Next for the catalogue is a driverless pallet stacker for small drinks wholesalers and parts warehouses. They have one or two people on a shift and no engineers, and can't have anything laid in the floor. It has to carry 1,500 kg at a 600 mm load centre, set pallets down at 1.5 m, and get a full one up there within 20 seconds. Pallets are EN 13698-1 Euro pallets taken from the short end: two openings 100 mm high and 227.5 mm wide, either side of a 145 mm centre block. They stand in rows only 100 mm apart.

Sites are dry indoor concrete with humps of up to 5 mm and 2% ramps. I want at least 1 m/s on the flat and a turn within a 1.6 m radius. Keep it under 2.0 m long, 1.2 m wide and 2.5 m high, forks up or down, and under 900 kg so that it can ride a goods lift. It should run six hours on a charge and charge itself. Reckon on 80 pallets a day, 250 days a year, for eight years. It must meet ISO 3691-4, and the load has to stay up if the power goes.

We'll sell about 300 a year, so parts and labour should come in under €20,000 each. We're a sheet-and-weld shop: nothing longer than 600 mm fits our milling machine, and I won't pay more than €10,000 for any one tool.

# The design

**What a full pallet asks**

The load is 1,500 × 9.81 = 14.7 kN, 600 mm in front of the fork heel. Whatever goes under it must fit the pallet's openings, because with 20 mm of clearance a side the gap between the rows leaves only 60 mm. The life is 80 × 250 × 8 = 160,000 lifts, so the welds at the roots of legs and forks need full penetration.

**Getting wheels under the load**

| Layout | At the brief's limits | Result |
|---|---|---|
| Counterbalanced | With the load 0.75 m ahead of the front axle, a 900 kg truck needs its centre 1.25 m behind it. With forks that makes over 2.5 m | Too long |
| Legs beside the pallet | A load wheel 93 mm wide in those 60 mm | Doesn't fit |
| Forks nested over wheeled legs | Both share the openings | Chosen |

The forks are folded channels, 180 wide, 65 high and 8 thick, with their tops at 90 mm. They leave 20 mm to the outer blocks, 27.5 mm to the centre block and 10 mm under the boards. The load wheels stand 703 mm from the heel, so the load centre lies 103 mm inside the wheelbase.

Each load wheel carries about (14.7 × 908 + 7.4 × 228) / 1,011 / 2 = 7.4 kN. The lever to the sill is 768 mm and the leg is 120 × 50: 7,400 × 768 / 50,000 = 114 MPa. Each fork root takes 7.36 kN × 0.6 m = 4.4 kN m. Two 15 mm bars stiffen it to about 42,500 mm³ at its lower edge, which gives 104 MPa.

**Lifting without outgrowing the doorway**

| Lift | Consequence | Result |
|---|---|---|
| Direct ram | 1.51 m of stroke, 10 mm of it to reach the boards, extends to over 3.0 m | Too high |
| Tall fixed rails with chains | Rails stand over 2.0 m up at all times, and the ram's head still needs guides | Loses |
| Motor and screw | Needs a heavy screw and a holding brake; I expect it to cost more | Loses on cost |
| Two-stage mast, one ram, two chains | 800 mm of ram stroke gives 1,600 mm of lift | Chosen |

With about 155 kg of carriage and 115 kg of inner mast, the ram carries 2 × (14.7 + 1.5) + 1.1 = 33.5 kN. Allowing a tenth for friction makes 37 kN. On the 60 mm piston that is 37,000 / 2,827 = 13.1 MPa, or 131 bar, under a 150 bar relief valve. Lifting the ram at 50 mm/s takes 1.85 kW in the oil; with the pump's losses that is about all that its 2.2 kW motor gives. A check valve holds the load.

The chains pull 682 mm behind the load centre, and the carriage rollers stand 378 mm apart. The mast rollers take the same moment at 370 mm, so each bears 14.7 × 682 / 370 / 2 = 13.5 kN, or about 14 with the carriage. An 88 mm roller with a straight tread then presses the channel with about 555 MPa; S355 first yields at about 590.

**One wheel to drive and steer**

A steered drive wheel turning to ±100° lets the truck pivot about its load axle. The far corner of the bumper then sweeps 1.37 m. Two driven wheels would need a second motor, gearbox and drive.

- Traction: the motor gives 4.8 × 27 × 0.9 = 117 N m, or 1.11 kN at the 210 mm tyre. At 2,250 kg, 2% rolling drag and a 2% ramp need 0.88 kN. About 4.2 kN on the wheel gives 2.1 kN of grip at a friction of 0.5.
- Brake: 12 × 27 = 324 N m, or 360 with the gearbox's own drag, over its 350. On its standing load the tyre slips first, at 2.1 kN × 0.105 m = 220 N m, but braking drive end first presses it down harder. So the gearbox's load and the stopping distance, also with a sliding wheel, have to be tested.
- Steering: scrubbing the tyre on the spot takes roughly 0.5 × 4,200 × 0.02 = 42 N m. The servo, 40:1 reducer and 98:20 gears are rated at 150 N m. A crossed-roller ring carries the wheel unit.

**Keeping that wheel on the floor**

One central wheel won't steady the body, so a caster stands 315 mm to each side. Springing the drive would put motor and gears on a slide, so I spring the casters. Each has two 41 N/mm springs preloaded by 18 mm: 1.5 kN. With the drive wheel in a 5 mm hollow the casters take 3.8 kN together and leave it about 1.9 kN, empty. They stop after 8 mm.

**Accurate gears in a welded chassis**

The steering gears need a true 118 mm centre distance, and the chassis won't go on our mill. So the drive deck is a loose plate, 410 mm wide. It is milled in one set-up, then screwed and pinned under two welded caster decks.

**Materials and processes at 300 a year**

| Pieces | Material | Process and what it asks |
|---|---|---|
| Walls, bulkhead, caster decks, carriage plates | S355 | Laser-cut and welded; the caster decks' guide seats and screw holes follow after welding |
| Sill, legs | S355 | Sawn flat bar; leg roots bevelled for full welds |
| Mast channels | S355 | Rolled profile, sawn and drilled in a jig |
| Forks | S355 | Laser-cut and folded; 12 mm inside radius |
| Barrel; plunger | S355; hardened shaft steel | Honed tube; ground and chromed bar |
| Piston, gland | Cast iron | Turned |
| Sheaves; gears | C45; 42CrMo4 | Turned; hobbed |
| Deck covers, hood, display case | DC01 | Laser-cut and folded |
| Front cover | ABS | Vacuum-formed; 3° draft |
| Light lens | Acrylic | Routed from sheet |

An injection mould for a cover this large would break the €10,000 limit. Forming needs only one raised tool.

**Seeing, stopping and charging**

I buy the motors, gearboxes, bearings, wheels, power pack, battery, drives and sensors. The navigation lidar looks out above 2,190 mm; the raised mast tops out at 2,172. Two safety scanners and a contact edge guard the drive end, and sensors in the fork tips the other. Those two beams miss anyone beside them and rise with the forks, so before release the fork end needs safety-rated person detection across the full width of truck and load. Which device sees past a pallet, and at what price, has to be worked out. The safety controller holds the truck to 0.3 m/s forks first or with the forks raised by more than about 0.4 m. Three side contacts charge the 51.2 V, 60 Ah battery.

The traction leads hang in a free coil of over two turns round the steering axis. The carriage's leads run in a cable carrier of 70 mm radius, and the head's inside the post. The pump's hose goes down through a caster deck to a burst valve on the cylinder.

**Building and servicing it**

The drive deck, casters and wheel unit go in from below. Inner mast, carriage and cylinder are then lowered in from above, before the top tie closes the mast. Battery, pump and electrical panel follow from the drive end, then the cover, the display and the lidar's head. A hatch in the skirt reaches the drive wheel's screws. A 3 mm shim over each caster comes out as the drive tyre wears.

**Check against the brief**

| Target | Verdict |
|---|---|
| 1,500 kg at 600 mm | To be tested; the stresses worked above stay below yield, but the roller track has only about 6% in hand. One rail taking 13% more than its half uses that up, so before release the rails' shares must be worked out, or a stronger channel steel chosen |
| Euro pallets, rows 100 mm apart | Missed deeper in a row, though met at its front with 20, 27.5 and 10 mm clear: the 1.05 m bumper doesn't fit the 1.0 m lane between full rows. Before release, bumper, scanners and charging contacts must come in to 960 mm overall, 20 mm clear a side; whether the scanners still see along both flanks has to be worked out, and whether the truck steers straight enough has to be tested, as a slant of 0.9° uses up those 20 mm |
| Set down at 1.5 m | Met: with the fork top at 1,690 mm, the pallet's foot is at 1,590 mm |
| Up within 20 s | To be tested; 1.6 m takes 16 s at 100 mm/s, near the pump motor's rating |
| 1 m/s | Met drive end first with the forks down: 3,000 / 27 rpm gives 1.22 m/s. Missed forks first, where it is held to 0.3 m/s. To the buyer: is that enough from the mouth of a row in to its pallet, if the truck turns in front of the row and makes all other runs drive end first? |
| 2% ramp, 5 mm humps | Ramp met by calculation: 0.88 of 1.11 kN. Humps to be tested: a caster rises 8 mm, but both hang clear while the drive wheel stands on a hump, and one lands only after a lean of 0.9°. Before release the balance there must be worked out with the load up, or the casters given travel downward. From a standstill, grip takes the laden load wheels up (2.1 − 0.44) / 14.9 = 11% at most. To the buyer: how steep are the humps? |
| 1.6 m turning radius | Met: 1.37 m |
| 2.0 × 1.2 × 2.5 m | Met: 1.80 × 1.05 × 2.25 m, also with the mast up |
| Under 900 kg | To be weighed; estimate 750 kg |
| Six hours a charge | To be tested; 3.07 kWh allows 510 W on average |
| Charges itself | To be tested with a station, which has yet to be chosen |
| 160,000 lifts | To be tested; I estimate at least 240,000 for the leg welds; the fork roots and the roller track have still to be worked out |
| ISO 3691-4 | Missed until the fork end has its person detection; the rest is to be assessed and tested |
| Load stays up without power | To be tested for leakage; the valves close unpowered |
| Nothing in the floor | Met: lidar navigation |
| No engineers on site | Not shown; whether the staff can set up routes and clear faults with display and pendant needs a trial |
| €20,000 | Not costed; one ram, the loose deck and the formed cover serve it |
| 600 mm mill | Met: the longest piece on it is the light lens, 528 mm |
| €10,000 a tool | Not costed; the forming tool is the one to watch |

The price of legs inside the pallet's openings is a 380 mm wheel track under a raised load, hence the 0.3 m/s limit and a tilt test. Empty, I estimate that the truck starts to heel at 1.9 m/s² sideways. Leg and fork-root welds are inspection points. Two changes named above aren't in the model yet: it still has the 1.05 m bumper, with scanners and charging contacts to match, and it lacks the fork end's person detection.

design.py (build123d, millimetres) builds the pieces and their assembly, and ends with product, the parts list, where each made piece names the folder of its shop programs. Its other words: bodies: what moves as one, the first standing still; joins: how the copies of a body hold; joints: a tree, each at 0 in the pose drawn; stops: copies that meet at the end of a range; couples: gears, screws, belts and cables; rolls: how it runs on the floor; springs: their two ends; cables: drawn only; order: each copy with the way it comes from, and how far; show: about six seconds of the product at work; along: threaded on before the wire is fixed; carries: the load of its use; yearly: how many are made in a year; spec: the ratings, loads, sizes and flows of such a product; drives: what moves each axis; tools: tool points with their payload. Part 1 of 4:

FILE: design.py
"""Driverless pallet stacker, 1,500 kg: a steered drive wheel, forks that nest over wheeled legs, and a two-stage chain mast."""
import functools
import math

from build123d import *

# x = 0 is the fork-side edge of the side walls. Most plates and covers are drawn from that datum, turned pieces about their own axis.

# ---- Chassis
HALF, WALL_T, WALL_L, WALL_TOP, CLEAR = 430, 6, 250, 1360, 25
WALL_IN = HALF - WALL_T
WALL_CUT = (178, 1308)  # where the cut corner meets the top and the seam
SILL_L, SILL_H, SILL_X = 130, 50, 50  # wider than the mast channels that stand on it
SILL_TOP = CLEAR + SILL_H
TRACK, LEG_W, LEG_END, CHEEK_T, CHEEK_NOSE = 190, 120, -725, 12, -850  # the forks clear the blocks of an EN 13698-1 pallet by 20
LEG_L, WELD_BEVEL = SILL_X - SILL_L / 2 - LEG_END, 24  # the legs are welded right through to the sill and ground flush
LOAD_X, LOAD_D, LOAD_W, AXLE_D, PIN_D = -783, 80, 93, 20, 5
BULK_X, BULK_T, BULK_TOP = 115, 8, 1345
BULK_BACK = BULK_X + BULK_T
FOOT_BEVEL, GUSSET_T, GUSSET_Y = 14, 12, (200, 300)  # the mast's foot: weld bevel, and where the gusset's free edge starts and ends
DECK_Z, DECK_T = 240, 15  # the drive deck is screwed up under the two welded caster decks
DECK_TOP = DECK_Z + DECK_T
CASTER_DECK_TOP, DECK_LAP, DECK_LAP_X, DECK_PIN_X, DECK_PIN_D = DECK_TOP + DECK_T, (140, 205), 175, 256, 8
SHELF_Z, SHELF_T = 1280, 10
APRON_Z, APRON_T, APRON_START, APRON_FRONT, APRON_HALF, APRON_R = 42, 8, 78, 492, 497, 85
APRON_TOP = APRON_Z + APRON_T
EDGE_W, EDGE_Z, EDGE_H = 28, 25, 35
EDGE_HOLE = 7.5  # the M6 screws float in the apron, to meet the bought edge's threads a metre apart
SKIRT_T, SKIRT_TOP, SKIRT_R = 3, 243, 60
SKIRT_NOSE, SKIRT_CORNER, SKIRT_HOLE = (344, 150), (324, 428), (210, 150)
HATCH_HALF, HATCH_Z, HATCH_LAP = 145, (54, 238), (25, 8)
GUARD_TOP, GUARD_T, GUARD_LEG = 170, 5, 23
GUARD_RIM = [(228, 478), (410, 500), (448, 440), (350, 172)]
GUARD_POST, GUARD_LUG, GUARD_LUG_T = (366, 290), (302, 462), 12  # the pillar stands in the scanner's blind quarter, the lug above its beam
SCANNER_XY, SCANNER_PITCH, SCANNER_TURN, SCANNER_PLATE = (392, 445), 50, 32, 64
SCAN_PLUG_XY, SCAN_PLUG_TURN, SCAN_PLUG_PITCH = (404, 376), 51, 26
CONTACT_X, CONTACT_Z, CONTACT_PITCH, CONTACT_OUT, BOX_T, CHARGE_HOLE = 108, 224, 41, 50, 4, (160, 200)
BAR_L, BAR_W, BAR_T, BAR_SCREW, INSULATOR_T, LUG_REACH = 110, 28, 6, 30, 12, 12
SLEEVE_D, SLEEVE_FLANGE, CABLE_LUG_T, DISC_T = 10, 3, 1.2, 1.5
STOP_HOLE, SIDE_STOP, PLUG_XZ = 22.5, (160, 1238), (44, 1330)  # IEC 60947-5-1 panel hole

# ---- Mast: both stages are rolled channels, open inward
MAST_X, CHANNEL_W, CHANNEL_H, CHANNEL_T = 52.5, 121, 62, 16
MAST_X0, MAST_X1 = MAST_X - CHANNEL_W / 2, MAST_X + CHANNEL_W / 2
INNER_X = MAST_X - 3  # the inner stage stands toward the forks, and so runs 5 clear of the bulkhead
INNER_X0, INNER_X1 = INNER_X - CHANNEL_W / 2, INNER_X + CHANNEL_W / 2
OUTER_TOP, CAP_T = 1345, 15
STAGE_PITCH = CHANNEL_H + 4
INNER_BACK, INNER_Z, INNER_TOP, TIE_T = WALL_IN - STAGE_PITCH, 85, OUTER_TOP, 15
LOW_TIE_X, LOW_TIE_T, LOW_TIE_Z, LOW_TIE_H = 97, 10, 130, 70
STROKE, OVERTRAVEL, BUFFER_D, BUFFER_H = 800, 20, 20, 20  # the carriage can run on so far in the inner mast before its buffers meet the top tie
ROLLER_D, ROLLER_W, TREAD_W = 88, 32, 40  # at rated load each roller bears 14 kN, and its straight tread presses with 560 MPa
STUB_SEAT, STUB_PILOT, STUB_COLLAR, SHIM_T, PAD_T = 40, 25, 7, 1.5, 9  # the shims set the side play
ROLLER_AT = STUB_COLLAR + SHIM_T
ROLLER_SHIFT = 0.45  # each stands at the flange that it loads, so that mast and carriage hang plumb
MAST_ROLLERS = [(MAST_X + ROLLER_SHIFT, 124), (MAST_X - ROLLER_SHIFT, 494)]
CARRIAGE_ROLLERS = [(INNER_X + ROLLER_SHIFT, 126), (INNER_X - ROLLER_SHIFT, 504)]
EYE_X, EYE_Y, LINE_LAMP = 40, WALL_IN - 25, (97, 1422)

# ---- Lift cylinder and chains
RAM_X, PLUNGER_D, BARREL_D, BARREL_BORE = 50, 50, 70, 60
PLUNGER_GROUND = PLUNGER_D - 0.08  # under its chrome; plated, it is the f7 shaft that an ISO 3547 bush takes
BASE_H, BASE_SPIGOT, PISTON_H, PILOT_D, PILOT_H = 70, 10, 44, 32, 6
PORT_Y, PORT_Z, PORT_FACE, PORT_DEPTH, BONDED_T = 31.5, 24, 28, 16, 1.5  # ISO 9974 port M16 x 1.5
RAM_FLOOR = SILL_TOP + BASE_H
BARREL_Z, BARREL_TOP, PLUNGER_TOP = RAM_FLOOR - BASE_SPIGOT, 1070, 1215
PLUNGER_Z = RAM_FLOOR + PISTON_H
GLAND_SPIGOT, GLAND_SEAT, GLAND_H, GLAND_R, GLAND_BOLTS = BARREL_TOP - PLUNGER_Z - STROKE, 26, 30, 54, 44
MOUTH_D, MOUTH_L, SEAL_RAMP = 62, 45, 15  # the piston's seal passes the vent in this wider mouth without touching it
YOKE_T, YOKE_SEAT, YOKE_SEAT_R, STEADY_Y, SEAL_Z, VENT_Z = 25, 1, GLAND_R + 3, 30, 10, BARREL_TOP - 36
YOKE_TOP = BARREL_TOP + YOKE_SEAT  # the gland's seat and the barrel's mouth are turned in one chucking, after welding
ROD_BUSH_D, ROD_BUSH_L, WIPER_H, BAND_Z, BAND_W, BAND_T = 55, 20, 6, 24, 15, 1.5  # the rod runs in a dry bush, the piston on a guide band
CROSSHEAD, SOCKET_DEPTH, SOCKET_PLAY, SHAFT_D, SHAFT_PLAY, LEAD_IN = 70, 30, 0.1, 30, 0.02, 1
CHAIN_R, CHAIN_Y, CHAIN_D, SHEAVE_R, SHEAVE_W = 48, 62, 12, 54, 36
SHEAVE_Z, SHAFT_END = INNER_TOP - SHEAVE_R - 4, CHAIN_Y + SHEAVE_W / 2  # the top tie keeps a slack chain between the sheave's flanges

# ---- Carriage and forks
HEEL_X, CARRIAGE_T, CARRIAGE_BACK, CARRIAGE_HALF, CARRIAGE_TOP, RIM_T = -80, 20, -25, 350, 455, 5
HEEL_BACK = HEEL_X + CARRIAGE_T
CARRIAGE_CUT = (270, 305)
ROLLER_PLATE_Y, RIB_Y, ANCHOR_Z, ANCHOR_T = INNER_BACK - STAGE_PITCH, 88, 230, 25
GLAND_ROOM = 7  # between the anchor plate and the cylinder's head, which it passes at half lift
FORK_L, FORK_W, FORK_H, FORK_T, FORK_TOP, NOSE_OUT = 1200, 180, 65, 8, 90, 12
FORK_Z, FORK_R, FORK_BAR_T = FORK_TOP - FORK_H, 12, 15  # inside bend radius and stiffening bars
FORK_UNDER, BAR_RISE = FORK_TOP - FORK_T, (780, 880)  # from the tip: where the bars rise to the fork's top
BLOCK_L, BLOCK_H, TIP_LEAD_X, TIP_LEAD_Y = 60, 80, -12, 64.5  # the heel block behind each fork, and where the tip sensor's lead passes it
BLOCK_BACK, BLOCK_TOP = HEEL_BACK + BLOCK_L, FORK_UNDER + BLOCK_H
TONGUE_L, WELD_GAP, TIP_BEVEL, TIP_ANGLE = CARRIAGE_T, 0.25, 7, 20
NOSE_T, NOSE_PLAY, NOSE_SCREWS, PLUG_WELDS = 6, 0.7, [(58, 60), (58, 40)], (260, 900)  # play a side, for bending and both coats; the others from the tip
TIP_Z, PALLET_CAMERA_Z, PALLET_SWITCH, JUNCTION_Z = 50, 400, (50, 120), 185
CARRIAGE_INSIDE, BRACKET_Z, BRACKET_T, BRACKET_PITCH = ROLLER_PLATE_Y - CARRIAGE_T, 310, 4, 18
CARRIER_D, CARRIER_R, CARRIER_END, CARRIER_TOP, CARRIER_LOOP = 18, 70, 40, 1035, 195  # the hanging cable carrier
CARRIER_Y, CARRIER_LANES = CARRIAGE_INSIDE - CARRIER_D / 2 - 2 * CARRIER_R, [(-4.5, 7), (4.5, 6)]  # its fixed leg; each lead's place and size

# ---- Drive, steering and casters
STEER_X, WHEEL_D, WHEEL_W, LAY_Y = 228, 210, 70, 58
SPUR_RATIO, BEVEL_RATIO, STEER_RANGE = 4, 6.75, 100
RING_D, RING_H, RING_OUTER_BOLTS, RING_INNER_BOLTS, RING_HOLE, RING_SEAT = 210, 25, 93.5, 56, 150, 2  # slewing ring RU148
RING_Z, RING_PLAY = DECK_TOP - RING_SEAT, 0.15
MODULE, GEAR_TEETH, PINION_TEETH, GEAR_W, PINION_W, BACKLASH, PINION_BORE, KEY_W, KEYWAY_TO = 2, 98, 20, 20, 26, 0.15, 16, 5, 10.3
GEAR_Z = RING_Z + RING_H + 3
GEAR_TOP, PINION_Y = GEAR_Z + GEAR_W, -MODULE * (GEAR_TEETH + PINION_TEETH) / 2
MOTOR_BOLTS, MOTOR_FLANGE, MOTOR_L, BRAKE_H, ENCODER_H, INPUT_FLOOR, HUB_L = 69, 12, 227, 45, 36, 241, 20
PINION_Z, STEER_PLATE_Z, STEER_PLATE_T, STEER_MOTOR_L, FLAG_R, SWITCH_OUT = GEAR_Z - 1, GEAR_TOP + 9, 10, 228, 87, 2
STEER_PILOT, STEER_CIRCLE = 60, 75  # the gearhead's flange
STEER_PILLARS, SPIGOT_D, SPIGOT_SEAT = [(-55, -125), (55, -125), (0, -165)], 14, 4
COIL_R, COIL_PITCH, CLEAT_YZ, CLEAT_PITCH = 72, 93, (-30, 780), 28
CLEAT_LANES = {"power": (-12, 11), "brake": (2, 5), "encoder": (12, 6)}  # each lead's height in the cleat, and its size
CASTER_Y, CASTER_D, CASTER_H, TRAIL, CASTER_BOLTS, CASTER_PLATE_T, ROD_Y, CASTER_LIFT = 315, 75, 105, 28, 38, 12, 65, 8
ROD_D, BUSH_D, BUSH_L, GUIDE_D, GUIDE_DROP, GUIDE_FLANGE = 18, 22, 18, 28, 115, 4  # the guides reach down nearly to the caster plate
CASTER_SHIM_T, ROD_THREAD, ROD_PLAY = 3, 33, 0.15  # about half of the play is left once bushes and guides are pressed in
CASTER_PLATE_Z = CASTER_H + CASTER_SHIM_T
SPRING_Z = CASTER_PLATE_Z + CASTER_PLATE_T
# Each caster presses with 1.5 kN, and with 2.1 kN at its stop. That comes at 1.5 degrees of heel, with the safety edge still 11 off the floor.
SPRING_D, SPRING_WIRE, SPRING_COILS, SPRING_L, SPRING_PRELOAD = 46, 7, 10, DECK_TOP - GUIDE_FLANGE - SPRING_Z, 18
SPRING_FREE = SPRING_L + SPRING_PRELOAD
DECK_HOLES = {s: (150, s * 172) for s in (-1, 1)}
DECK_LANES = {-1: [(-11, -7, 5), (0, -7, 5), (-12, 7, 6), (0, 7, 4), (12, 7, 6)],
              1: [(11, -8, 5), (-11, -8, 4), (0, 7, 12)]}  # each lead's place in its hole, and its size
WHEEL_GUARD_TOP, WHEEL_GUARD_SILL = [(y, CASTER_DECK_TOP + 25) for y in (-280, -100, 100, 280)], [(95, y) for y in (-110, 110)]

# ---- Front cover and deck covers
COVER_FRONT, COVER_BOW, COVER_R, COVER_EDGE_R, COVER_DRAFT, COVER_T, COVER_Z, SEAM = 344, 4000, 60, 16, 3, 3, 245, 1
SLOPE, SLOPE_Z, RIDGE_X = 43, 1316, 163  # the top slopes down from the ridge, through z = 1316 at the seam
RECESS, GRIP_Z, GRIP_L, GRIP_W, GRIP_DEPTH = 7, 342, 280, 64, 14
WAIST = [(250, 376, 8), (55, 470, 200), (90, 1000, 400), (255, 1133, 8)]
GRIP = [(y * (GRIP_L / 2 - 14), GRIP_Z + z * (GRIP_W / 2 - 14), 16) for y, z in ((-1, -1), (1, -1), (1, 1), (-1, 1))]
STRIP_Z, DOT_Z, LIGHT_W, FRONT_STOP_Z = (518, 914), (976, 1026), 24, 1168
LUG_X, LUG_Z, LUG_T, COVER_HOLE, WASHER_T = 261, (330, 760, 1190), 10, 7, 1.2
RIB_Z, RIB_T, RIB_BACK, GLUE = (440, 820, 1120), 10, 305, 0.1  # ribs of the cover's own plastic, which grow with it in the heat
COVER_BOX_XY, COVER_BOX_SIZE, COVER_BOX_PITCH = (316, 110), (70, 24, 40), 41
KEY_XY, BUTTON_XY, SOUNDER_XY = (266, 175), [(290, 130), (290, 220)], (288, -205)
DECK_SCREWS, DECK_SCREW_Z, SHEET_T = (150, 285), 1325, 2

# ---- Post and head
POST_X, POST_W, POST_T, POST_TOP, FOOT_T = 175, 120, 5, 2040, 10
POST_Z, POST_FACE = SHELF_Z + SHELF_T + FOOT_T, POST_X + POST_W / 2
FOOT_BOLTS = [(x, y) for x in (145, 220) for y in (-88, 88)]
HEAD_X, HEAD_HALF, HEAD_PLATE_T, HOOD_X, HOOD_TOP = (117, 303), 82, 10, (150, 274), 2168
LIDAR_X, LIDAR_H, LIDAR_BOLTS, CAP_POSTS = 212, 72, 28, (50, 62)
CASE_FRONT, CASE_HALF, CASE_Z, SCREEN_Z, SCREEN_W, SCREEN_H = 279, 145, (1405, 1635), 1531, 250, 150
CASE_SCREW_X, CASE_SCREW_Z, BACK_T, CHIN_X, CHIN_SCREW = 252, (1468, 1580), 4, (200, 279), (215, 1385)
POST_LAMP_Z, POST_STOP_Z, SOCKET_Z, HOOK_Z, READER_Z = 1918, 1686, 1610, 1478, 1700
ANTENNA_Z, ANTENNA_LEAN, SPARE_Z, SPARE_PITCH = 1800, 10, 2012, 35
ARM_Z, ARM_L, ARM_T, ARM_DROP, SPOT_X = 1925, 140, 5, 15, 280

# ---- Battery, power pack and panel
TRAY_Z, TRAY_LIP, BATTERY_Y, BATTERY_SIZE = 310, 18, -292, (178, 210, 480)
CONNECTOR_SIZE, CONNECTOR_PITCH, CONNECTOR_IN, COLLAR_H = (37, 83, 60), 36, 30, 15  # battery connector DIN 43589, 160 A
POLE_D, POLE_L, POLE_GRIP, POLE_SLEEVE, CONNECTOR_PLAY = 10, 24, 0.04, 18, 0.25  # its pins, and the sprung sleeves that grip them
PACK_Y, PACK_Z, PACK_X, PACK_FOOT, WIRE_Y, WIRE_BOX = 290, 600, 205, 8, -179, 80
TANK_SIZE = (168, 140, 240)  # 5 l: filled to four fifths, it keeps 80 mm of oil at full lift
PANEL_T, PANEL_HALF, PANEL_Z = 6, 400, (850, 1268)
PANEL_FACE = BULK_BACK + PANEL_T
MAST_SWITCHES, MAST_CABLE_Z = [(INNER_BACK - CHANNEL_H / 2, z) for z in (290, 836)], 1090
MAST_SWITCH_X, MAST_SWITCH_L = INNER_X1 + 2, 35  # their faces are set 2 off the inner channel
BOARD_YZ, BOARD_SIZE, BOARD_HOLES, BOARD_T, STANDOFF_H = (285, 1175), (140, 90), (65, 40), 1.6, 10
HEADERS = [(24 * column, row) for row in (36, -36) for column in range(-2, 3)]
# name: y and z of the middle, width, height, depth, number of plugs
UNITS = {"Fuse": (-350, 930, 50, 110, 45, 3), "Main contactor": (-265, 930, 70, 100, 70, 7), "Traction drive": (-125, 930, 160, 130, 65, 9),
         "Steering drive": (40, 930, 110, 120, 50, 10), "Converter": (175, 930, 110, 120, 50, 3), "Pump controller": (315, 930, 110, 120, 50, 8),
         "Precharge": (-265, 1018, 70, 30, 40, 4), "Brake relay": (-125, 1018, 70, 30, 40, 4), "Cover socket": (180, 1018, 100, 30, 30, 6),
         "Steering fuse": (-328, 1058, 50, 30, 40, 2), "Minus bar": (-180, 1058, 170, 30, 30, 5), "Terminal rail": (255, 1058, 170, 40, 40, 9),
         "Computer": (-265, 1180, 170, 130, 60, 5),
         "Network switch": (-105, 1180, 90, 120, 45, 8), "Radio": (0, 1180, 70, 100, 30, 3), "Safety controller": (125, 1180, 130, 120, 70, 26)}

X, Y, Z = Vector(1, 0, 0), Vector(0, 1, 0), Vector(0, 0, 1)
CUT, SIDES = Mode.SUBTRACT, (-1, 1)
PITCH = {3: 0.5, 4: 0.7, 5: 0.8, 6: 1, 8: 1.25, 10: 1.5, 12: 1.75, 16: 2}
CORE = {3: 2.5, 4: 3.3, 5: 4.2, 6: 5, 8: 6.8, 10: 8.5, 12: 10.2, 16: 14}
FREE = {3: 3.4, 4: 4.5, 5: 5.5, 6: 6.6, 8: 9, 10: 11, 12: 13.5, 16: 17.5}


# ---- Features, used inside a BuildPart
def sin(angle):
    return math.sin(math.radians(angle))


def cos(angle):
    return math.cos(math.radians(angle))


def tan(angle):
    return math.tan(math.radians(angle))


def level(z):
    return Plane.XY.offset(z)


def side(y):
    return Plane.XZ.offset(-y)


def front(x):
    return Plane.YZ.offset(x)


def facing(at, way, across=None):
    """A place at a point, with its z along way."""
    way = Vector(way)
    return Location(Plane(Vector(at), x_dir=across or (X if abs(way.X) < 1e-6 else Y if abs(way.Y) < 1e-6 else Z), z_dir=way))


def on(place, *point):
    return (place * Pos(*point)).position


def circle_of(count, radius, z=0, start=0):
    return [(radius * cos(start + k * 360 / count), radius * sin(start + k * 360 / count), z) for k in range(count)]


def corners(x, y, z=0):
    return [(i * x, j * y, z) for i in SIDES for j in SIDES]


def mirrored(points, index=1):
    """A half outline, closed by its mirror image in that coordinate."""
    return points + [tuple(-v if k == index else v for k, v in enumerate(p)) for p in reversed(points)]


def oblong(u0, u1, v0, v1, r=0):
    return [(u, v, r) if r else (u, v) for u, v in ((u0, v0), (u1, v0), (u1, v1), (u0, v1))]


def outline(plane, points):
    """A polygon on a plane; a third number rounds that corner."""
    with BuildSketch(plane) as sketch:
        Polygon(*[p[:2] for p in points], align=None)
        for p in points:
            if len(p) > 2:
                fillet(sketch.vertices().sort_by_distance((p[0], p[1], 0))[0], p[2])
    return sketch.sketch


def plate(plane, points, way, mode=Mode.ADD):
    extrude(outline(plane, points), way.length, dir=way.normalized(), mode=mode)


def block(x0, x1, y0, y1, z0, z1, r=0, mode=Mode.ADD):
    plate(level(z0), oblong(x0, x1, y0, y1, r), Z * (z1 - z0), mode)


def boss(points, way, d, length, mode=Mode.ADD):
    with Locations(*[facing(p, way) for p in points]):
        Cylinder(d / 2, length, align=(Align.CENTER, Align.CENTER, Align.MIN), mode=mode)


def drill(points, way, d, depth):
    boss(points, way, d, depth, CUT)


def turned(profile, places=(Location(),), mode=Mode.ADD):
    """A profile of (radius, z), revolved about z."""
    with BuildPart() as shape:
        revolve(outline(Plane.XZ, profile), Axis.Z)
    with Locations(*places):
        add(shape.part, mode=mode)


def blind(points, way, d, depth):
    """A drilled hole that ends in the drill's point."""
    turned([(0, 0), (d / 2, 0), (d / 2, depth), (0, depth + d / 2 / tan(59))], [facing(p, way) for p in points], CUT)


def tap(points, way, m, depth):
    """A blind thread, drilled three pitches deeper."""
    blind(points, way, CORE[m], depth + 3 * PITCH[m])
    drill(points, way, m, depth)


def countersink(points, way, m, depth):
    """A clearance hole for ISO 10642."""
    head, r = 1.12 * m, FREE[m] / 2
    turned([(0, 0), (head, 0), (r, head - r), (r, depth), (0, depth)], [facing(p, way) for p in points], CUT)


def sleeve(outside, bore, length, edge=0, z=0):
    a, b, top = bore / 2, outside / 2, z + length
    turned([(a, z), (b - edge, z), (b, z + edge), (b, top - edge), (b - edge, top), (a, top)] if edge else oblong(a, b, z, top))


def strip(plane, points, t, way, r=None):
    """A bent strip: its thickness lies left of the line through the points; a third number is that bend's inside radius."""
    spots = [Vector(*p[:2]) for p in points]
    lefts = [Z.cross(b - a).normalized() for a, b in zip(spots, spots[1:])]
    near, far = [], []
    for k, (p, spot) in enumerate(zip(points, spots)):
        a, b = lefts[max(k - 1, 0)], lefts[min(k, len(lefts) - 1)]
        across, turn, inside = spot + (a + b) * (t / (1 + a.dot(b))), a.cross(b).Z, p[2] if len(p) > 2 else r or t
        radii = [(), ()] if a is b else [(inside + t,), (inside,)] if turn > 0 else [(inside,), (inside + t,)]
        near.append((spot.X, spot.Y, *radii[0]))
        far.append((across.X, across.Y, *radii[1]))
    plate(plane, near + far[::-1], way)


def flange(a, b, out, toward, t, leg, angle=90):
    """A flange on the edge a to b of the face inside the bend, radius t. leg: its length, or its outline as (along the edge, along the leg)."""
    a, b = Vector(a), Vector(b)
    along, centre = (b - a).normalized(), a + toward * t
    revolve(Face(Wire.make_polygon([a, b, b - toward * t, a - toward * t])), Axis(centre, out.cross(toward)), angle)
    way, back = out * cos(angle) + toward * sin(angle), out * sin(angle) - toward * cos(angle)
    shape = leg if isinstance(leg, list) else oblong(0, (b - a).length, 0, leg)
    plate(Plane(centre + back * t, x_dir=along, z_dir=along.cross(way)), shape, back * t)


def pan(place, u, v, t, depth):
    """An open box, u by v outside, with its floor's outer face on place and its rim depth behind it."""
    x, y, z = (on(place, *w) - place.position for w in (X, Y, Z))
    i, j = u / 2 - 2 * t, v / 2 - 2 * t
    plate(Plane(place), oblong(-i, i, -j, j), -z * t)
    for s in SIDES:
        flange(on(place, s * i, -j + 0.5, -t), on(place, s * i, j - 0.5, -t), x * s, -z, t, depth - 2 * t)
        flange(on(place, -i + 0.5, s * j, -t), on(place, i - 0.5, s * j, -t), y * s, -z, t, depth - 2 * t)


def teeth(count):
    """An involute spur gear's outline, 20 degrees, with a tooth on x."""
    pitch = MODULE * count / 2
    base, root, tip = pitch * cos(20), pitch - 1.25 * MODULE, pitch + MODULE
    involute = lambda r: math.tan(math.acos(base / r)) - math.acos(base / r) if r > base else 0
    half = lambda r: (math.pi * MODULE / 2 - BACKLASH) / 2 / pitch + involute(pitch) - involute(r)
    at = lambda r, angle: (r * math.cos(angle), r * math.sin(angle))
    start, step, edges = max(base, root), 2 * math.pi / count, []
    for k in range(count):
        for s in SIDES:
            edges.append(Edge.make_three_point_arc(*[at(r, k * step + s * half(r)) for r in (start, (start + tip) / 2, tip)]))
            if start > root:
                edges.append(Edge.make_line(at(root, k * step + s * half(root)), at(start, k * step + s * half(start))))
        edges.append(Edge.make_line(at(tip, k * step - half(tip)), at(tip, k * step + half(tip))))
        edges.append(Edge.make_line(at(root, k * step + half(root)), at(root, (k + 1) * step - half(root))))
    return Face(Wire(edges))


# ---- Hole patterns that two pieces share
def slope_at(x, y):
    """A place on the sloping top, with x across the truck."""
    return facing((x, y, SLOPE_Z - (x - WALL_L) * tan(SLOPE)), (sin(SLOPE), 0, cos(SLOPE)), Y)


def lug_at(s, z):
    """Where a screw bears on the cover's drafted side."""
    return facing((LUG_X, s * (HALF - (LUG_X - WALL_L) * tan(COVER_DRAFT)), z), (sin(COVER_DRAFT), s * cos(COVER_DRAFT), 0))


def unit_at(name):
    return facing((PANEL_FACE, *UNITS[name][:2]), X)


def unit_ears(name):
    return [on(unit_at(name), s * (UNITS[name][2] / 2 + 6), 0, 0) for s in SIDES]


def plug_spots(name):
    """The plugs on a unit's face, in one column, one row or rows of two to four."""
    _, _, w, h, depth, count = UNITS[name]
    across = count if h < 50 else 1 if count < 4 else 2 if w < 100 else 4 if count > 6 else 3
    rows = math.ceil(count / across)
    return [(w * ((k % across + 0.5) / across - 0.5), h * ((k // across + 0.5) / rows - 0.5), depth) for k in range(count)]


def under_guard(s, xy, turn):
    return Pos(xy[0], s * xy[1], GUARD_TOP - GUARD_T) * Rot(0, 0, s * turn)


def lamp_lead_at(s):
    """Where a line lamp's lead leaves the deck cover's rear slope."""
    return facing((BULK_BACK + 18, s * 400, slope_at(RIDGE_X, 0).position.Z - (RIDGE_X - BULK_BACK) + 18), Z - X)


def post_side(s, z):
    return facing((POST_X, s * POST_W / 2, z), Y * s)


CAP_BOLTS = [(x, y) for x in (MAST_X0 + 8, MAST_X1 - 8) for y in (12, CHANNEL_H - 12)]  # y from the channel's back
TIE_BOLTS = [(INNER_X0 + 8, CHANNEL_H - 12), (INNER_X0 + 8, 10), (INNER_X1 - 16, 8)]
LAMP_BOLTS = [(72, 45), (88, 45)]
EDGE_BOLTS = [(x, s * (APRON_HALF - 12)) for s in SIDES for x in (110, 330)] + [(APRON_FRONT - 12, y) for y in (-330, -110, 110, 330)]
INSULATOR_BOLTS = corners(64, 56)
TRAY_BOLTS = [(BATTERY_Y + s * 85, TRAY_Z - 18) for s in SIDES]
BATTERY_BOLTS = [(BATTERY_Y + s * 70, TRAY_Z + BATTERY_SIZE[2] + 24) for s in SIDES]
PACK_BOLTS = [(PACK_Y + y, PACK_Z + z) for y, z, _ in corners(78, 40)]
PANEL_BOLTS = [(s * (PANEL_HALF - 12), z) for s in SIDES for z in (PANEL_Z[0] + 12, 1058, 1205)]
STEADY_BOLTS = [(s * STEADY_Y, YOKE_TOP - YOKE_T / 2) for s in SIDES]
RAM_BOLTS, WIRE_BOLTS = [(-20, 0), (20, 0)], [(RAM_X, WIRE_Y + s * 50) for s in SIDES]
ROD_XY = [(STEER_X, s * CASTER_Y + k * ROD_Y) for s in SIDES for k in SIDES]
LAP_BOLTS = [(x, s * y) for s in SIDES for x in (DECK_LAP_X + 17, 312) for y in (DECK_LAP[0] + 16, DECK_LAP[1] - 15)]
LAP_PINS = [(DECK_PIN_X, s * (DECK_LAP[1] - 15)) for s in SIDES]
BUFFER_SEATS = [(28, SILL_TOP + BUFFER_H, -Z), (INNER_X0 + BUFFER_D / 2, INNER_TOP - STROKE - OVERTRAVEL - BUFFER_H, Z)]  # on each roller plate: x, z and the way it looks
HOOD_BOLTS, DISPLAY_BOLTS, BACK_BOLTS = (140, 280), corners(130, 83), corners(35, 70)
POST_FITTINGS = [(-1, POST_LAMP_Z, 41), (1, POST_LAMP_Z, 41), (-1, POST_STOP_Z, 43), (-1, SOCKET_Z, 19), (1, SOCKET_Z, 92)]  # side, height, half the screws' pitch
ARM = facing((POST_FACE, 0, ARM_Z), (sin(ARM_DROP), 0, cos(ARM_DROP)), Vector(cos(ARM_DROP), 0, -sin(ARM_DROP)))
ARM_BOLTS, CAMERA_BOLTS, SPOT_BOLTS = [(s * 25, ARM_Z + 26) for s in SIDES], [(95, s * 25) for s in SIDES], [(SPOT_X, s * 50) for s in SIDES]
STEER_SWITCHES = [(FLAG_R * sin(s * 38), -FLAG_R * cos(38)) for s in SIDES]
FLAGS = [(FLAG_R * sin(s * 37), FLAG_R * cos(37)) for s in SIDES]
STEER_BOLTS = [(x, PINION_Y + y) for x, y, _ in circle_of(4, STEER_CIRCLE / 2, start=45)]
RING_BOLTS = circle_of(12, RING_OUTER_BOLTS, start=15)
SCANNER_BOLTS, SCAN_PLUG_BOLTS = circle_of(4, SCANNER_PITCH / 2, start=45), [(s * SCAN_PLUG_PITCH / 2, 0, 0) for s in SIDES]
HATCH_BOLTS = [(SKIRT_NOSE[0], s * (HATCH_HALF - 12), z) for s in SIDES for z in (HATCH_Z[0] + 20, HATCH_Z[1] - 20)]
BRACKET_X = [RAM_X + s * BRACKET_PITCH for s in SIDES]
CARRIER_BOLTS, CLEAT_BOLTS = [(CARRIER_Y + y, CARRIER_TOP) for y in (17, 35)], [(CLEAT_YZ[0], CLEAT_YZ[1] + s * CLEAT_PITCH) for s in SIDES]
SPARE_BOLTS = [(k * SPARE_PITCH, -POST_W / 2, SPARE_Z - POST_Z) for k in (-1, 0, 1)]
RECESS_X, COVER_SEATS = COVER_FRONT - RECESS, [lug_at(s, z) for s in SIDES for z in LUG_Z]


# ---- Chassis weldment
def side_wall(charging):
    with BuildPart() as wall:
        plate(side(0), [(0, CLEAR, 2), (WALL_L, CLEAR), (WALL_L, WALL_CUT[1]), (WALL_CUT[0], WALL_TOP, 10), (0, WALL_TOP, 2)], Y * WALL_T)
        drill([(SIDE_STOP[0], 0, SIDE_STOP[1])], Y, STOP_HOLE, WALL_T)
        drill([(PLUG_XZ[0], 0, PLUG_XZ[1])], Y, 25, WALL_T)
        if charging:
            drill([(CHARGE_HOLE[0], 0, CHARGE_HOLE[1])], Y, 40, WALL_T)  # charging leads
    return wall.part


def make_near_wall():
    return side_wall(True)


def make_far_wall():
    return side_wall(False)


def make_sill():
    with BuildPart() as sill:
        block(SILL_X - SILL_L / 2, SILL_X + SILL_L / 2, -WALL_IN, WALL_IN, CLEAR, SILL_TOP)
        countersink([(RAM_X + x, y, CLEAR) for x, y in RAM_BOLTS], Z, 10, SILL_H)
        tap([(x, y, SILL_TOP) for x, y in WIRE_BOLTS], -Z, 6, 12)
        tap([(x, y, SILL_TOP) for x, y in WHEEL_GUARD_SILL], -Z, 5, 10)
    return sill.part


def make_leg():
    with BuildPart() as leg:
        block(0, LEG_L, -LEG_W / 2, LEG_W / 2, 0, SILL_H)
        chamfer(leg.edges().filter_by(Axis.Y).group_by(Axis.X)[-1], WELD_BEVEL)
    return leg.part


def make_wheel_cheek():
    root, nose, top = LEG_END - LOAD_X, CHEEK_NOSE - LOAD_X, SILL_TOP - LOAD_D / 2
    with BuildPart() as cheek:
        plate(side(0), [(root, top), (nose + 30, top, 40), (nose, 10, 12), (nose + 15, -20, 15), (root - 30, -20, 30), (root, top - SILL_H)], Y * CHEEK_T)
        drill([(0, 0, 0)], Y, AXLE_D, CHEEK_T)
        drill([(0, CHEEK_T / 2, top)], -Z, PIN_D, top + 20)
    return cheek.part


def channel(length):
    """A mast channel with its back on y = 0 and its toes toward +y."""
    a, b = CHANNEL_W / 2, CHANNEL_W / 2 - CHANNEL_T
    plate(level(0), mirrored([(a, 0), (a, CHANNEL_H), (b, CHANNEL_H), (b, CHANNEL_T)], 0), Z * length)


def outer_channel(s):
    """The flange that the load pulls on is bevelled at its foot, and welded right through to the sill."""
    length, rear = OUTER_TOP - SILL_TOP, -s * CHANNEL_W / 2
    with BuildPart() as rail:
        channel(length)
        plate(side(0), [(rear, 0), (rear + s * FOOT_BEVEL, 0), (rear, FOOT_BEVEL)], Y * CHANNEL_H, CUT)
        tap([(x - MAST_X, y, length) for x, y in CAP_BOLTS], -Z, 8, 18)
        drill([(s * (MAST_X - PLUG_XZ[0]), 0, PLUG_XZ[1] - SILL_TOP)], Y, 12, CHANNEL_T)  # for greasing the rollers' track
    return rail.part


def make_near_outer_channel():
    return outer_channel(-1)


def make_far_outer_channel():
    return outer_channel(1)


def make_foot_gusset():
    """Ties the sill's back to the side wall and the caster deck, beside the mast's foot. x = 0 is its middle."""
    with BuildPart() as gusset:
        plate(front(-GUSSET_T / 2), [(WALL_IN, CLEAR), (GUSSET_Y[0], CLEAR, 5), (GUSSET_Y[0], SILL_TOP, 30), (GUSSET_Y[1], DECK_TOP), (WALL_IN, DECK_TOP)], X * GUSSET_T)
    return gusset.part


def make_bulkhead():
    notch = SHELF_Z + SHELF_T
    scallop = [(40, DECK_TOP + RING_H + 5, 10), (40, CASTER_DECK_TOP)]  # clears the slewing ring
    with BuildPart() as bulkhead:
        plate(front(BULK_X), mirrored(scallop + [(WALL_IN, CASTER_DECK_TOP), (WALL_IN, BULK_TOP), (113, BULK_TOP, 3), (113, notch)], 0), X * BULK_T)
        for d, spots in ((8, TRAY_BOLTS + BATTERY_BOLTS + PACK_BOLTS), (6, PANEL_BOLTS), (5, CARRIER_BOLTS + CLEAT_BOLTS + WHEEL_GUARD_TOP), (12, MAST_SWITCHES),
                         (FREE[10], STEADY_BOLTS), (24, [(CARRIER_Y, MAST_CABLE_Z)]), (FREE[5], [(s * y, DECK_SCREW_Z) for s in SIDES for y in DECK_SCREWS])):
            drill([(BULK_X, y, z) for y, z in spots], X, d, BULK_T)
    return bulkhead.part


def make_caster_deck():
    """The two are welded in on a jig that holds their undersides in one plane; the drive deck bears up against them. z = 0 is its middle."""
    low, (x, y) = -DECK_T / 2, STEER_PILLARS[-1]
    far = lambda spots: [(u, v, low) for u, v in spots if v > 0]
    with BuildPart() as deck:
        plate(level(low), [(BULK_X, DECK_LAP[0]), (BULK_X, WALL_IN), (WALL_L - 2, WALL_IN), (WALL_L, WALL_IN - 2), (318, WALL_IN - 2, 56), (336, DECK_LAP[0], 3)],
              Z * DECK_T)
        block(STEER_X + x - 14, STEER_X + x + 14, 0, 14 - y, low, -low, 12, CUT)  # clears the outer steering pillar
        for d, spots in ((GUIDE_D, ROD_XY), (40, DECK_HOLES.values()), (FREE[10], LAP_BOLTS), (DECK_PIN_D, LAP_PINS)):
            drill(far(spots), Z, d, DECK_T)
    return deck.part


def make_drive_deck():
    """Machined loose and never welded. The seats of the slewing ring and of the steering pillars are milled from one zero, and so fix the gears' centre distance."""
    with BuildPart() as deck:
        plate(level(DECK_Z), mirrored([(BULK_X + 1, DECK_LAP[0], 5), (DECK_LAP_X, DECK_LAP[0], 8), (DECK_LAP_X, DECK_LAP[1], 8), (332, DECK_LAP[1], 8), (338, 110)]),
              Z * DECK_T)
        drill([(STEER_X, 0, DECK_Z)], Z, RING_HOLE, DECK_T)
        drill([(STEER_X, 0, DECK_TOP)], -Z, RING_D + RING_PLAY, RING_SEAT)
        drill([(STEER_X + x, y, DECK_TOP) for x, y in STEER_PILLARS], -Z, SPIGOT_D, SPIGOT_SEAT)
        drill([(STEER_X + p[0], p[1], DECK_Z) for p in RING_BOLTS + STEER_PILLARS], Z, 8, DECK_T)
        for d, spots in ((10, LAP_BOLTS), (DECK_PIN_D, LAP_PINS)):
            drill([(x, y, DECK_Z) for x, y in spots], Z, d, DECK_T)
    return deck.part


def make_shelf():
    with BuildPart() as shelf:
        plate(level(SHELF_Z), mirrored([(BULK_BACK, WALL_IN), (200, WALL_IN), (200, 110, 6), (245, 110, 6)]), Z * SHELF_T)
        drill([(POST_X, 0, SHELF_Z)], Z, 80, SHELF_T)
        drill([(x, y, SHELF_Z) for x, y in FOOT_BOLTS], Z, 10, SHELF_T)
        drill([(145, s * 400, SHELF_Z) for s in SIDES], Z, 14, SHELF_T)
    return shelf.part


def make_apron():
    inner = SKIRT_CORNER[1] - SKIRT_T
    window = [(SKIRT_NOSE[0] - SKIRT_T, SKIRT_NOSE[1]), (SKIRT_CORNER[0] - SKIRT_T, inner, SKIRT_R - SKIRT_T), (WALL_L, inner), (WALL_L, HALF), (APRON_START, HALF)]
    with BuildPart() as apron:
        plate(level(APRON_Z), mirrored(window + [(APRON_START, APRON_HALF), (APRON_FRONT, APRON_HALF, APRON_R)]), Z * APRON_T)
        drill([(x, y, APRON_Z) for x, y in EDGE_BOLTS], Z, EDGE_HOLE, APRON_T)
        drill([(GUARD_POST[0], s * GUARD_POST[1], APRON_Z) for s in SIDES], Z, FREE[8], APRON_T)
    return apron.part


def skirt_holes():
    """Where the scanners' and the edge's leads pass the skirt."""
    lean = math.degrees(math.atan2(SKIRT_NOSE[0] - SKIRT_CORNER[0], SKIRT_CORNER[1] - SKIRT_NOSE[1]))
    y, z = SKIRT_HOLE
    return [facing((SKIRT_NOSE[0] - (y - SKIRT_NOSE[1]) * tan(lean), s * y, z), (cos(lean), s * sin(lean), 0)) for s in SIDES]


def make_skirt():
    half = [(WALL_L, -SKIRT_CORNER[1]), (SKIRT_CORNER[0], -SKIRT_CORNER[1], SKIRT_R - SKIRT_T), (SKIRT_NOSE[0], -SKIRT_NOSE[1])]
    with BuildPart() as skirt:
        strip(level(APRON_TOP), mirrored(half), SKIRT_T, Z * (SKIRT_TOP - APRON_TOP))
        for hole in skirt_holes():
            drill([hole.position], hole.position - on(hole, 0, 0, 1), 20, SKIRT_T)
        y, z = HATCH_HALF - HATCH_LAP[0], HATCH_LAP[1]
        plate(front(SKIRT_NOSE[0]), oblong(-y, y, HATCH_Z[0] + z, HATCH_Z[1] - z, 20), -X * SKIRT_T, CUT)
        drill(HATCH_BOLTS, -X, 4, SKIRT_T)
    return skirt.part


def make_skirt_hatch():
    """Steered across, the drive wheel has its screws behind this hatch, and drops out under the jacked truck."""
    with BuildPart() as hatch:
        plate(front(SKIRT_NOSE[0]), oblong(-HATCH_HALF, HATCH_HALF, *HATCH_Z, 8), X * SKIRT_T)
        drill(HATCH_BOLTS, X, FREE[4], SKIRT_T)
    return hatch.part


def make_guard_lug():
    """Its root follows the side wall and the skirt's corner."""
    base, way = level(-GUARD_LUG_T / 2), Z * GUARD_LUG_T
    with BuildPart() as lug:
        plate(base, [(232, 400), (296, 400), (318, 440, 20), (318, 478, 12), (232, 468, 5)], way)
        plate(base, [(0, 0), (0, HALF), (WALL_L, HALF), (WALL_L, SKIRT_CORNER[1]), (*SKIRT_CORNER, SKIRT_R), SKIRT_NOSE], way, CUT)
        drill([(*GUARD_LUG, -GUARD_LUG_T / 2)], Z, 8, GUARD_LUG_T)
    return lug.part


def make_contact_box():
    with BuildPart() as box:
        pan(Location(), 180, 148, BOX_T, CONTACT_OUT)
        block(-45, 45, -55, 55, -BOX_T, 0, 8, CUT)
        drill(INSULATOR_BOLTS, -Z, 4, BOX_T)
    return box.part


def make_cover_lug():
    """Its outer edge follows the cover's draft."""
    rim = lambda x: HALF - (x - WALL_L) * tan(COVER_DRAFT) - COVER_T / cos(COVER_DRAFT)
    seat = lug_at(1, 0)
    with BuildPart() as lug:
        plate(level(-LUG_T / 2), [(210, WALL_IN), (WALL_L + 1, WALL_IN), (WALL_L + 1, rim(WALL_L + 1)), (LUG_X + 8, rim(LUG_X + 8)), (LUG_X + 8, 400, 3),
                                  (222, 400, 5)], Z * LUG_T)
        tap([on(seat, 0, 0, -COVER_T)], seat.position - on(seat, 0, 0, 1), 5, 12)
    return lug.part


# ---- Load wheels
def make_load_axle():
    with BuildPart() as axle:
        sleeve(AXLE_D - 0.02, 0, LEG_W, 1, -LEG_W / 2)
        drill([(0, -AXLE_D / 2, (LEG_W - CHEEK_T) / 2)], Y, PIN_D, AXLE_D)
    return axle.part


def make_spring_pin(d, length):
    with BuildPart() as pin:
        sleeve(d, 0.6 * d, length, 0.4)
        block(0, d, -0.4, 0.4, 0, length, mode=CUT)
    return pin.part


def make_bearing_spacer():
    with BuildPart() as spacer:
        sleeve(27, AXLE_D + 0.2, LOAD_W - 28, z=14 - LOAD_W / 2)
    return spacer.part


def make_load_hub():
    with BuildPart() as hub:
        turned(mirrored([(20, LOAD_W / 2 - 14), (23.49, LOAD_W / 2 - 14), (23.49, LOAD_W / 2), (30, LOAD_W / 2)]))
    return hub.part


def tyre(outside, bore, width, r):
    with BuildPart() as tread:
        turned(mirrored([(bore / 2, width / 2), (outside / 2, width / 2, r)]))
    return tread.part


def make_load_tyre():
    return tyre(LOAD_D, 60, LOAD_W, 3)


def bearing_ring(outside, bore, width):
    with BuildPart() as ring:
        sleeve(outside, bore, width)
    return ring.part


# ---- Masts
def make_mast_cap(s):
    with BuildPart() as cap:
        block(MAST_X0, MAST_X1, s * (WALL_IN - CHANNEL_H), s * WALL_IN, 0, CAP_T, 2)
        for d, spots in ((FREE[8], CAP_BOLTS), (12, [(EYE_X, WALL_IN - EYE_Y)]), (5, LAMP_BOLTS)):
            drill([(x, s * (WALL_IN - y), 0) for x, y in spots], Z, d, CAP_T)
    return cap.part


def make_near_mast_cap():
    return make_mast_cap(-1)


def make_far_mast_cap():
    return make_mast_cap(1)


def inner_channel(s):
    length = INNER_TOP - INNER_Z
    with BuildPart() as rail:
        channel(length)
        drill([(s * (INNER_X - x), 0, z - INNER_Z) for x, z in MAST_ROLLERS], Y, STUB_PILOT, CHANNEL_T)
        tap([(s * (INNER_X - x), y, length) for x, y in TIE_BOLTS], -Z, 8, 18)
    return rail.part


def make_near_inner_channel():
    return inner_channel(-1)


def make_far_inner_channel():
    return inner_channel(1)


def make_lower_tie():
    with BuildPart() as tie:
        plate(front(LOW_TIE_X), oblong(CHANNEL_H - INNER_BACK, INNER_BACK - CHANNEL_H, LOW_TIE_Z, LOW_TIE_Z + LOW_TIE_H), X * LOW_TIE_T)
    return tie.part

def make_top_tie():
    """The carriage's upper rollers and their plates rise into its windows."""
    inner, outer = CARRIAGE_INSIDE - 4, INNER_BACK - CHANNEL_T + 1
    with BuildPart() as tie:
        plate(level(INNER_TOP), mirrored([(INNER_X0, INNER_BACK, 3), (INNER_X1, INNER_BACK, 3), (INNER_X1, inner - 10, 10), (INNER_X1 - 10, inner - 30, 10)]), Z * TIE_T)
        for s in SIDES:
            block(INNER_X0 + CHANNEL_T + 3, INNER_X1 - CHANNEL_T - 3, s * inner, s * outer, INNER_TOP, INNER_TOP + TIE_T, 5, CUT)
        drill([(x, s * (INNER_BACK - y), INNER_TOP) for s in SIDES for x, y in TIE_BOLTS], Z, FREE[8], TIE_T)
        drill([(RAM_X, s * 20, INNER_TOP) for s in SIDES], Z, FREE[12], TIE_T)  # wide, so that the plunger finds its own line
    return tie.part


def make_stub_axle():
    pilot, seat, end = STUB_PILOT / 2 - 0.1, STUB_SEAT / 2 - 0.01, ROLLER_AT + ROLLER_W - 0.5
    with BuildPart() as stub:
        turned([(0, -14), (pilot - 1, -14), (pilot, -13), (pilot, 0), (25, 0), (25, STUB_COLLAR), (seat, STUB_COLLAR), (seat, end - 1), (seat - 1, end), (0, end)])
        tap([(0, 0, end)], -Z, 8, 16)
    return stub.part


def make_thrust_pad():
    """Clamps the roller's inner ring on its stub, and slides on the channel's web; the screw's head lies 1 mm under its face."""
    with BuildPart() as pad:
        turned([(4.5, 0), (25, 0), (25, PAD_T - 1), (24, PAD_T), (10, PAD_T), (4.5, PAD_T - 5.5)])
    return pad.part


def make_roller_ring():
    """Its tread is cylindrical, and wider than its bearing."""
    r, tread = ROLLER_D / 2, TREAD_W / 2
    with BuildPart() as ring:
        turned(mirrored([(26.3, ROLLER_W / 2), (33, ROLLER_W / 2), (33, tread), (r - 1, tread), (r, tread - 1)]), [Pos(0, 0, ROLLER_W / 2)])
    return ring.part


def make_buffer():
    with BuildPart() as buffer:
        turned([(0, -10), (3, -10), (3, 0), (BUFFER_D / 2, 0), (BUFFER_D / 2, BUFFER_H, 2), (0, BUFFER_H)])
    return buffer.part


def make_eye_bolt():
    with BuildPart() as eye:
        turned([(0, -18), (6, -18), (6, 0), (15, 0), (15, 4), (9, 10), (0, 10)])
        with Locations(facing((0, 0, 26), Y)):
            Torus(21, 6)
    return eye.part


def make_grease_plug():
    with BuildPart() as plug:
        turned([(0, 2), (19, 2), (20, 1), (20, 0), (12.8, 0), (12.8, -5.5), (9.5, -5.5), (9.5, 0), (0, 0)])
    return plug.part


# ---- Lift cylinder: single acting, with its rod side vented
def make_cylinder_base():
    r, spigot, step = BARREL_D / 2, BARREL_BORE / 2 - 0.2, BASE_H - BASE_SPIGOT
    with BuildPart() as base:
        turned([(0, 0), (r - 1, 0), (r, 1), (r, step - 4), (r - 4, step), (spigot, step), (spigot, BASE_H - 1), (spigot - 1, BASE_H), (0, BASE_H)])
        tap([(x, y, 0) for x, y in RAM_BOLTS], Z, 10, 18)
        blind([(0, r, PORT_Z)], -Y, 14.5, r + 2)
        drill([(0, r, PORT_Z)], -Y, PORT_FACE, r - PORT_Y)  # spot face for the bonded washer
        drill([(0, PORT_Y, PORT_Z)], -Y, 16, PORT_DEPTH)  # M16 x 1.5
        drill([(0, 0, BASE_H)], -Z, 8, BASE_H - PORT_Z)
    return base.part


def make_barrel():
    length, bore, mouth = BARREL_TOP - BARREL_Z, BARREL_BORE / 2, MOUTH_D / 2
    ramp = (mouth - bore) / tan(SEAL_RAMP)
    with BuildPart() as barrel:
        sleeve(BARREL_D, BARREL_BORE, length)
        turned([(0, 0), (mouth + 1, 0), (mouth, -ramp), (mouth, -MOUTH_L), (bore, -MOUTH_L - ramp), (0, -MOUTH_L - ramp)], [Pos(0, 0, length)], CUT)
        drill([(0, BARREL_D / 2, VENT_Z - BARREL_Z)], -Y, 8, BARREL_D / 2)  # M8 x 1 for the breather
    return barrel.part


def make_yoke(faced=True):
    """Takes the gland and the fixed ends of both chains, and steadies the barrel on the bulkhead."""
    reach = BULK_X - RAM_X
    with BuildPart() as yoke:
        plate(level(0), mirrored([(-GLAND_R, GLAND_R, GLAND_R - 1), (28, GLAND_R, 10), (28, CHAIN_Y + 20, 12), (reach, CHAIN_Y + 20, 3)]), Z * YOKE_T)
        drill([(0, 0, 0)], Z, BARREL_D + 0.4, YOKE_T)
        if faced:
            drill([(0, 0, YOKE_T)], -Z, 2 * YOKE_SEAT_R, YOKE_SEAT)
        drill([(CHAIN_R, s * CHAIN_Y, 0) for s in SIDES], Z, FREE[16], YOKE_T)
        drill(circle_of(6, GLAND_BOLTS), Z, 8, YOKE_T)
        tap([(reach, y, YOKE_T / 2) for y, _ in STEADY_BOLTS], -X, 10, 16)
    return yoke.part


def make_plunger():
    r, depth = PILOT_D / 2, PILOT_H + 0.5
    with BuildPart() as plunger:
        sleeve(PLUNGER_GROUND, 0, PLUNGER_TOP - PLUNGER_Z, 2)
        turned([(0, 0), (r + 0.5, 0), (r, 0.5), (r, depth), (0, depth)], mode=CUT)  # centres the piston
        tap([(0, 0, depth)], Z, 16, 30)
    return plunger.part


def make_piston():
    r, pilot, top = BARREL_BORE / 2 - 0.2, PILOT_D / 2 - 0.01, PISTON_H + PILOT_H
    with BuildPart() as piston:
        turned([(13, 0), (r - 1, 0), (r, 1), (r, PISTON_H), (pilot, PISTON_H), (pilot, top - 0.5), (pilot - 0.5, top), (8.75, top), (8.75, 19.5), (13, 19.5)])
        turned(oblong(26, r, SEAL_Z, SEAL_Z + 8), mode=CUT)  # piston seal 52 x 60 x 8
        turned(oblong(BARREL_BORE / 2 - BAND_T, r, BAND_Z, BAND_Z + BAND_W), mode=CUT)  # for the guide band
    return piston.part


def make_guide_band():
    with BuildPart() as band:
        sleeve(BARREL_BORE - 0.06, BARREL_BORE - 2 * BAND_T, BAND_W - 0.2, z=0.1)
        block(0, BARREL_BORE, -1, 1, 0, BAND_W, mode=CUT)
    return band.part


def make_gland():
    """Below its seat it runs on as the piston's stop tube, round which the air passes to the breather. Only its bush touches the rod."""
    bore, seat, spigot, tube = PLUNGER_D / 2 + 0.3, ROD_BUSH_D / 2, MOUTH_D / 2 - 0.05, BARREL_BORE / 2 - 1
    with BuildPart() as gland:
        turned([(bore, 0.5 - GLAND_SPIGOT), (bore + 0.5, -GLAND_SPIGOT), (tube - 0.5, -GLAND_SPIGOT), (tube, 0.5 - GLAND_SPIGOT), (tube, -GLAND_SEAT - 4),
                (spigot, -GLAND_SEAT), (spigot, 0), (GLAND_R, 0), (GLAND_R, GLAND_H - 1), (GLAND_R - 1, GLAND_H), (bore, GLAND_H)])
        turned(oblong(28.4, spigot, -16, -12), mode=CUT)  # O-ring 57 x 3
        turned([(bore, 0), (29, 0), (29, -WIPER_H), (seat + 0.5, -WIPER_H), (seat, -WIPER_H - 0.5), (seat, -WIPER_H - ROD_BUSH_L), (bore, -WIPER_H - ROD_BUSH_L)],
               [Pos(0, 0, GLAND_H)], CUT)  # wiper 50 x 58 x 6, and under it the H7 seat of an ISO 3547 bush
        drill(circle_of(6, GLAND_BOLTS), Z, FREE[8], GLAND_H)
    return gland.part


def make_o_ring():
    with BuildPart() as ring:
        Torus(30, 1.5)
    return ring.part


def lip_seal(bore, width, lip=0.4):
    """Its lips are drawn free, into what they press on."""
    with BuildPart() as seal:
        turned([(bore / 2 + r, z) for r, z in ((-lip, 0), (1.2, 0), (2, 1), (2.8, 0), (4 + lip, 0), (4 + lip, width / 2), (4, width), (0, width), (-lip, width / 2))])
    return seal.part


def make_breather():
    with BuildPart() as breather:
        boss([(0, 0, 0)], -Z, 8, 4)
        with BuildSketch():
            RegularPolygon(6, 6, major_radius=False)
        extrude(amount=7)
        drill([(0, 0, -4)], Z, 4, 11)
    return breather.part


def make_burst_valve():
    with BuildPart() as valve:
        boss([(0, 0, -13.5)], Z, 16, 13.5)
        with BuildSketch():
            RegularPolygon(11, 6, major_radius=False)
        extrude(amount=16)
        boss([(0, 0, 16)], Z, 18, 14)
        drill([(0, 0, -13.5)], Z, 8, 43.5)
    return valve.part


def make_crosshead():
    h, height, axis = CROSSHEAD / 2, INNER_TOP - PLUNGER_TOP, SHEAVE_Z - PLUNGER_TOP
    with BuildPart() as head:
        block(-h, h, -h, h, -SOCKET_DEPTH, height)
        drill([(0, 0, 0)], -Z, PLUNGER_D + SOCKET_PLAY, SOCKET_DEPTH)
        drill([(0, -h, axis)], Y, SHAFT_D + SHAFT_PLAY, CROSSHEAD)
        chamfer([e for e in head.edges().filter_by(GeomType.CIRCLE) if e.arc_center.Z < -1 or e.arc_center.Y > 1], LEAD_IN)
        tap([(0, s * 20, height) for s in SIDES], -Z, 10, 18)
        drill([(-h, 0, axis), (-h, 0, -SOCKET_DEPTH / 2)], X, 8, h)
    return head.part


def make_sheave_shaft():
    with BuildPart() as shaft:
        sleeve(SHAFT_D, 0, 2 * SHAFT_END - 1, 1, 0.5 - SHAFT_END)
        for s in SIDES:
            tap([(0, 0, s * (SHAFT_END - 0.5))], -Z * s, 10, 22)
    return shaft.part


def make_sheave():
    w, tread = SHEAVE_W / 2, CHAIN_R - CHAIN_D / 2
    with BuildPart() as sheave:
        turned(mirrored([(28, w - 16), (30.985, w - 16), (30.985, w - 0.5), (31.5, w), (SHEAVE_R - 1, w), (SHEAVE_R, w - 1), (SHEAVE_R, w - 5),
                         (tread, w - 5)]))  # N7 seats for 6206
    return sheave.part


def make_sheave_spacer():
    with BuildPart() as spacer:
        sleeve(38, SHAFT_D + 0.2, CHAIN_Y - SHEAVE_W / 2 - CROSSHEAD / 2)
    return spacer.part


def make_sheave_shim():
    with BuildPart() as shim:
        sleeve(38, SHAFT_D + 0.2, SHEAVE_W - 32, z=16 - SHEAVE_W / 2)
    return shim.part


def make_end_washer():
    with BuildPart() as washer:
        sleeve(38, FREE[10], 5)
    return washer.part


def make_chain_anchor():
    """z = 0 is the top of the plate that it passes."""
    with BuildPart() as anchor:
        boss([(0, 0, -46)], Z, 16, 70)
        plate(side(-12), [(-9, 24), (9, 24), (9, 60, 8), (-9, 60, 8)], Y * 24)
        block(-9, 9, -7, 7, 40, 60, mode=CUT)
        boss([(0, -12, 51)], Y, 5, 24)
    return anchor.part


# ---- Carriage and forks
CARRIAGE_RIM = [(CARRIAGE_HALF, FORK_Z), (CARRIAGE_HALF, CARRIAGE_CUT[1]), (CARRIAGE_CUT[0], CARRIAGE_TOP)]
LEG_GAP, BAR_TOP = FORK_W / 2 - FORK_T - FORK_BAR_T, FORK_UNDER - FORK_R


def make_carriage_plate():
    """Each fork's two bars and its tongue pass through a stepped notch, and are welded on both faces."""
    bars, tongue = LEG_GAP + FORK_BAR_T + WELD_GAP, LEG_GAP + WELD_GAP
    steps = [(-bars, FORK_Z), (-bars, BAR_TOP), (FORK_R - bars, FORK_UNDER), (-tongue, FORK_UNDER), (-tongue, FORK_TOP + WELD_GAP)]
    notch = [(TRACK + y, z) for y, z in mirrored(steps, 0)]
    with BuildPart() as heel:
        plate(front(HEEL_X), mirrored(notch + [CARRIAGE_RIM[0]] + [(*p, 2 * RIM_T) for p in CARRIAGE_RIM[1:]], 0), X * CARRIAGE_T)
        plate(front(HEEL_X), oblong(-46, 46, PALLET_CAMERA_Z - 15, PALLET_CAMERA_Z + 15, 10), X * CARRIAGE_T, CUT)
        drill([(HEEL_X, s * PALLET_SWITCH[0], PALLET_SWITCH[1]) for s in SIDES], X, 18, CARRIAGE_T)
        tap([(HEEL_BACK, s * 62, z) for s in SIDES for z in (PALLET_CAMERA_Z, JUNCTION_Z)], -X, 5, 10)
    return heel.part


def make_carriage_rim():
    with BuildPart() as rim:
        strip(front(HEEL_BACK), mirrored(CARRIAGE_RIM, 0), RIM_T, X * (CARRIAGE_BACK - HEEL_BACK))
    return rim.part


CARRIAGE_FOOT = [(HEEL_BACK, FORK_Z), (CARRIAGE_BACK, FORK_Z, 5), (CARRIAGE_BACK, FORK_UNDER, 5), (BLOCK_BACK, FORK_UNDER)]  # steps over the sill


def make_carriage_rib():
    with BuildPart() as rib:
        plate(side(0), CARRIAGE_FOOT + [(BLOCK_BACK, BLOCK_TOP), (CARRIAGE_BACK, BLOCK_TOP + 40, 20), (CARRIAGE_BACK, 400, 10), (HEEL_BACK + 10, 425), (HEEL_BACK, 425)],
              Y * CARRIAGE_T)
    return rib.part
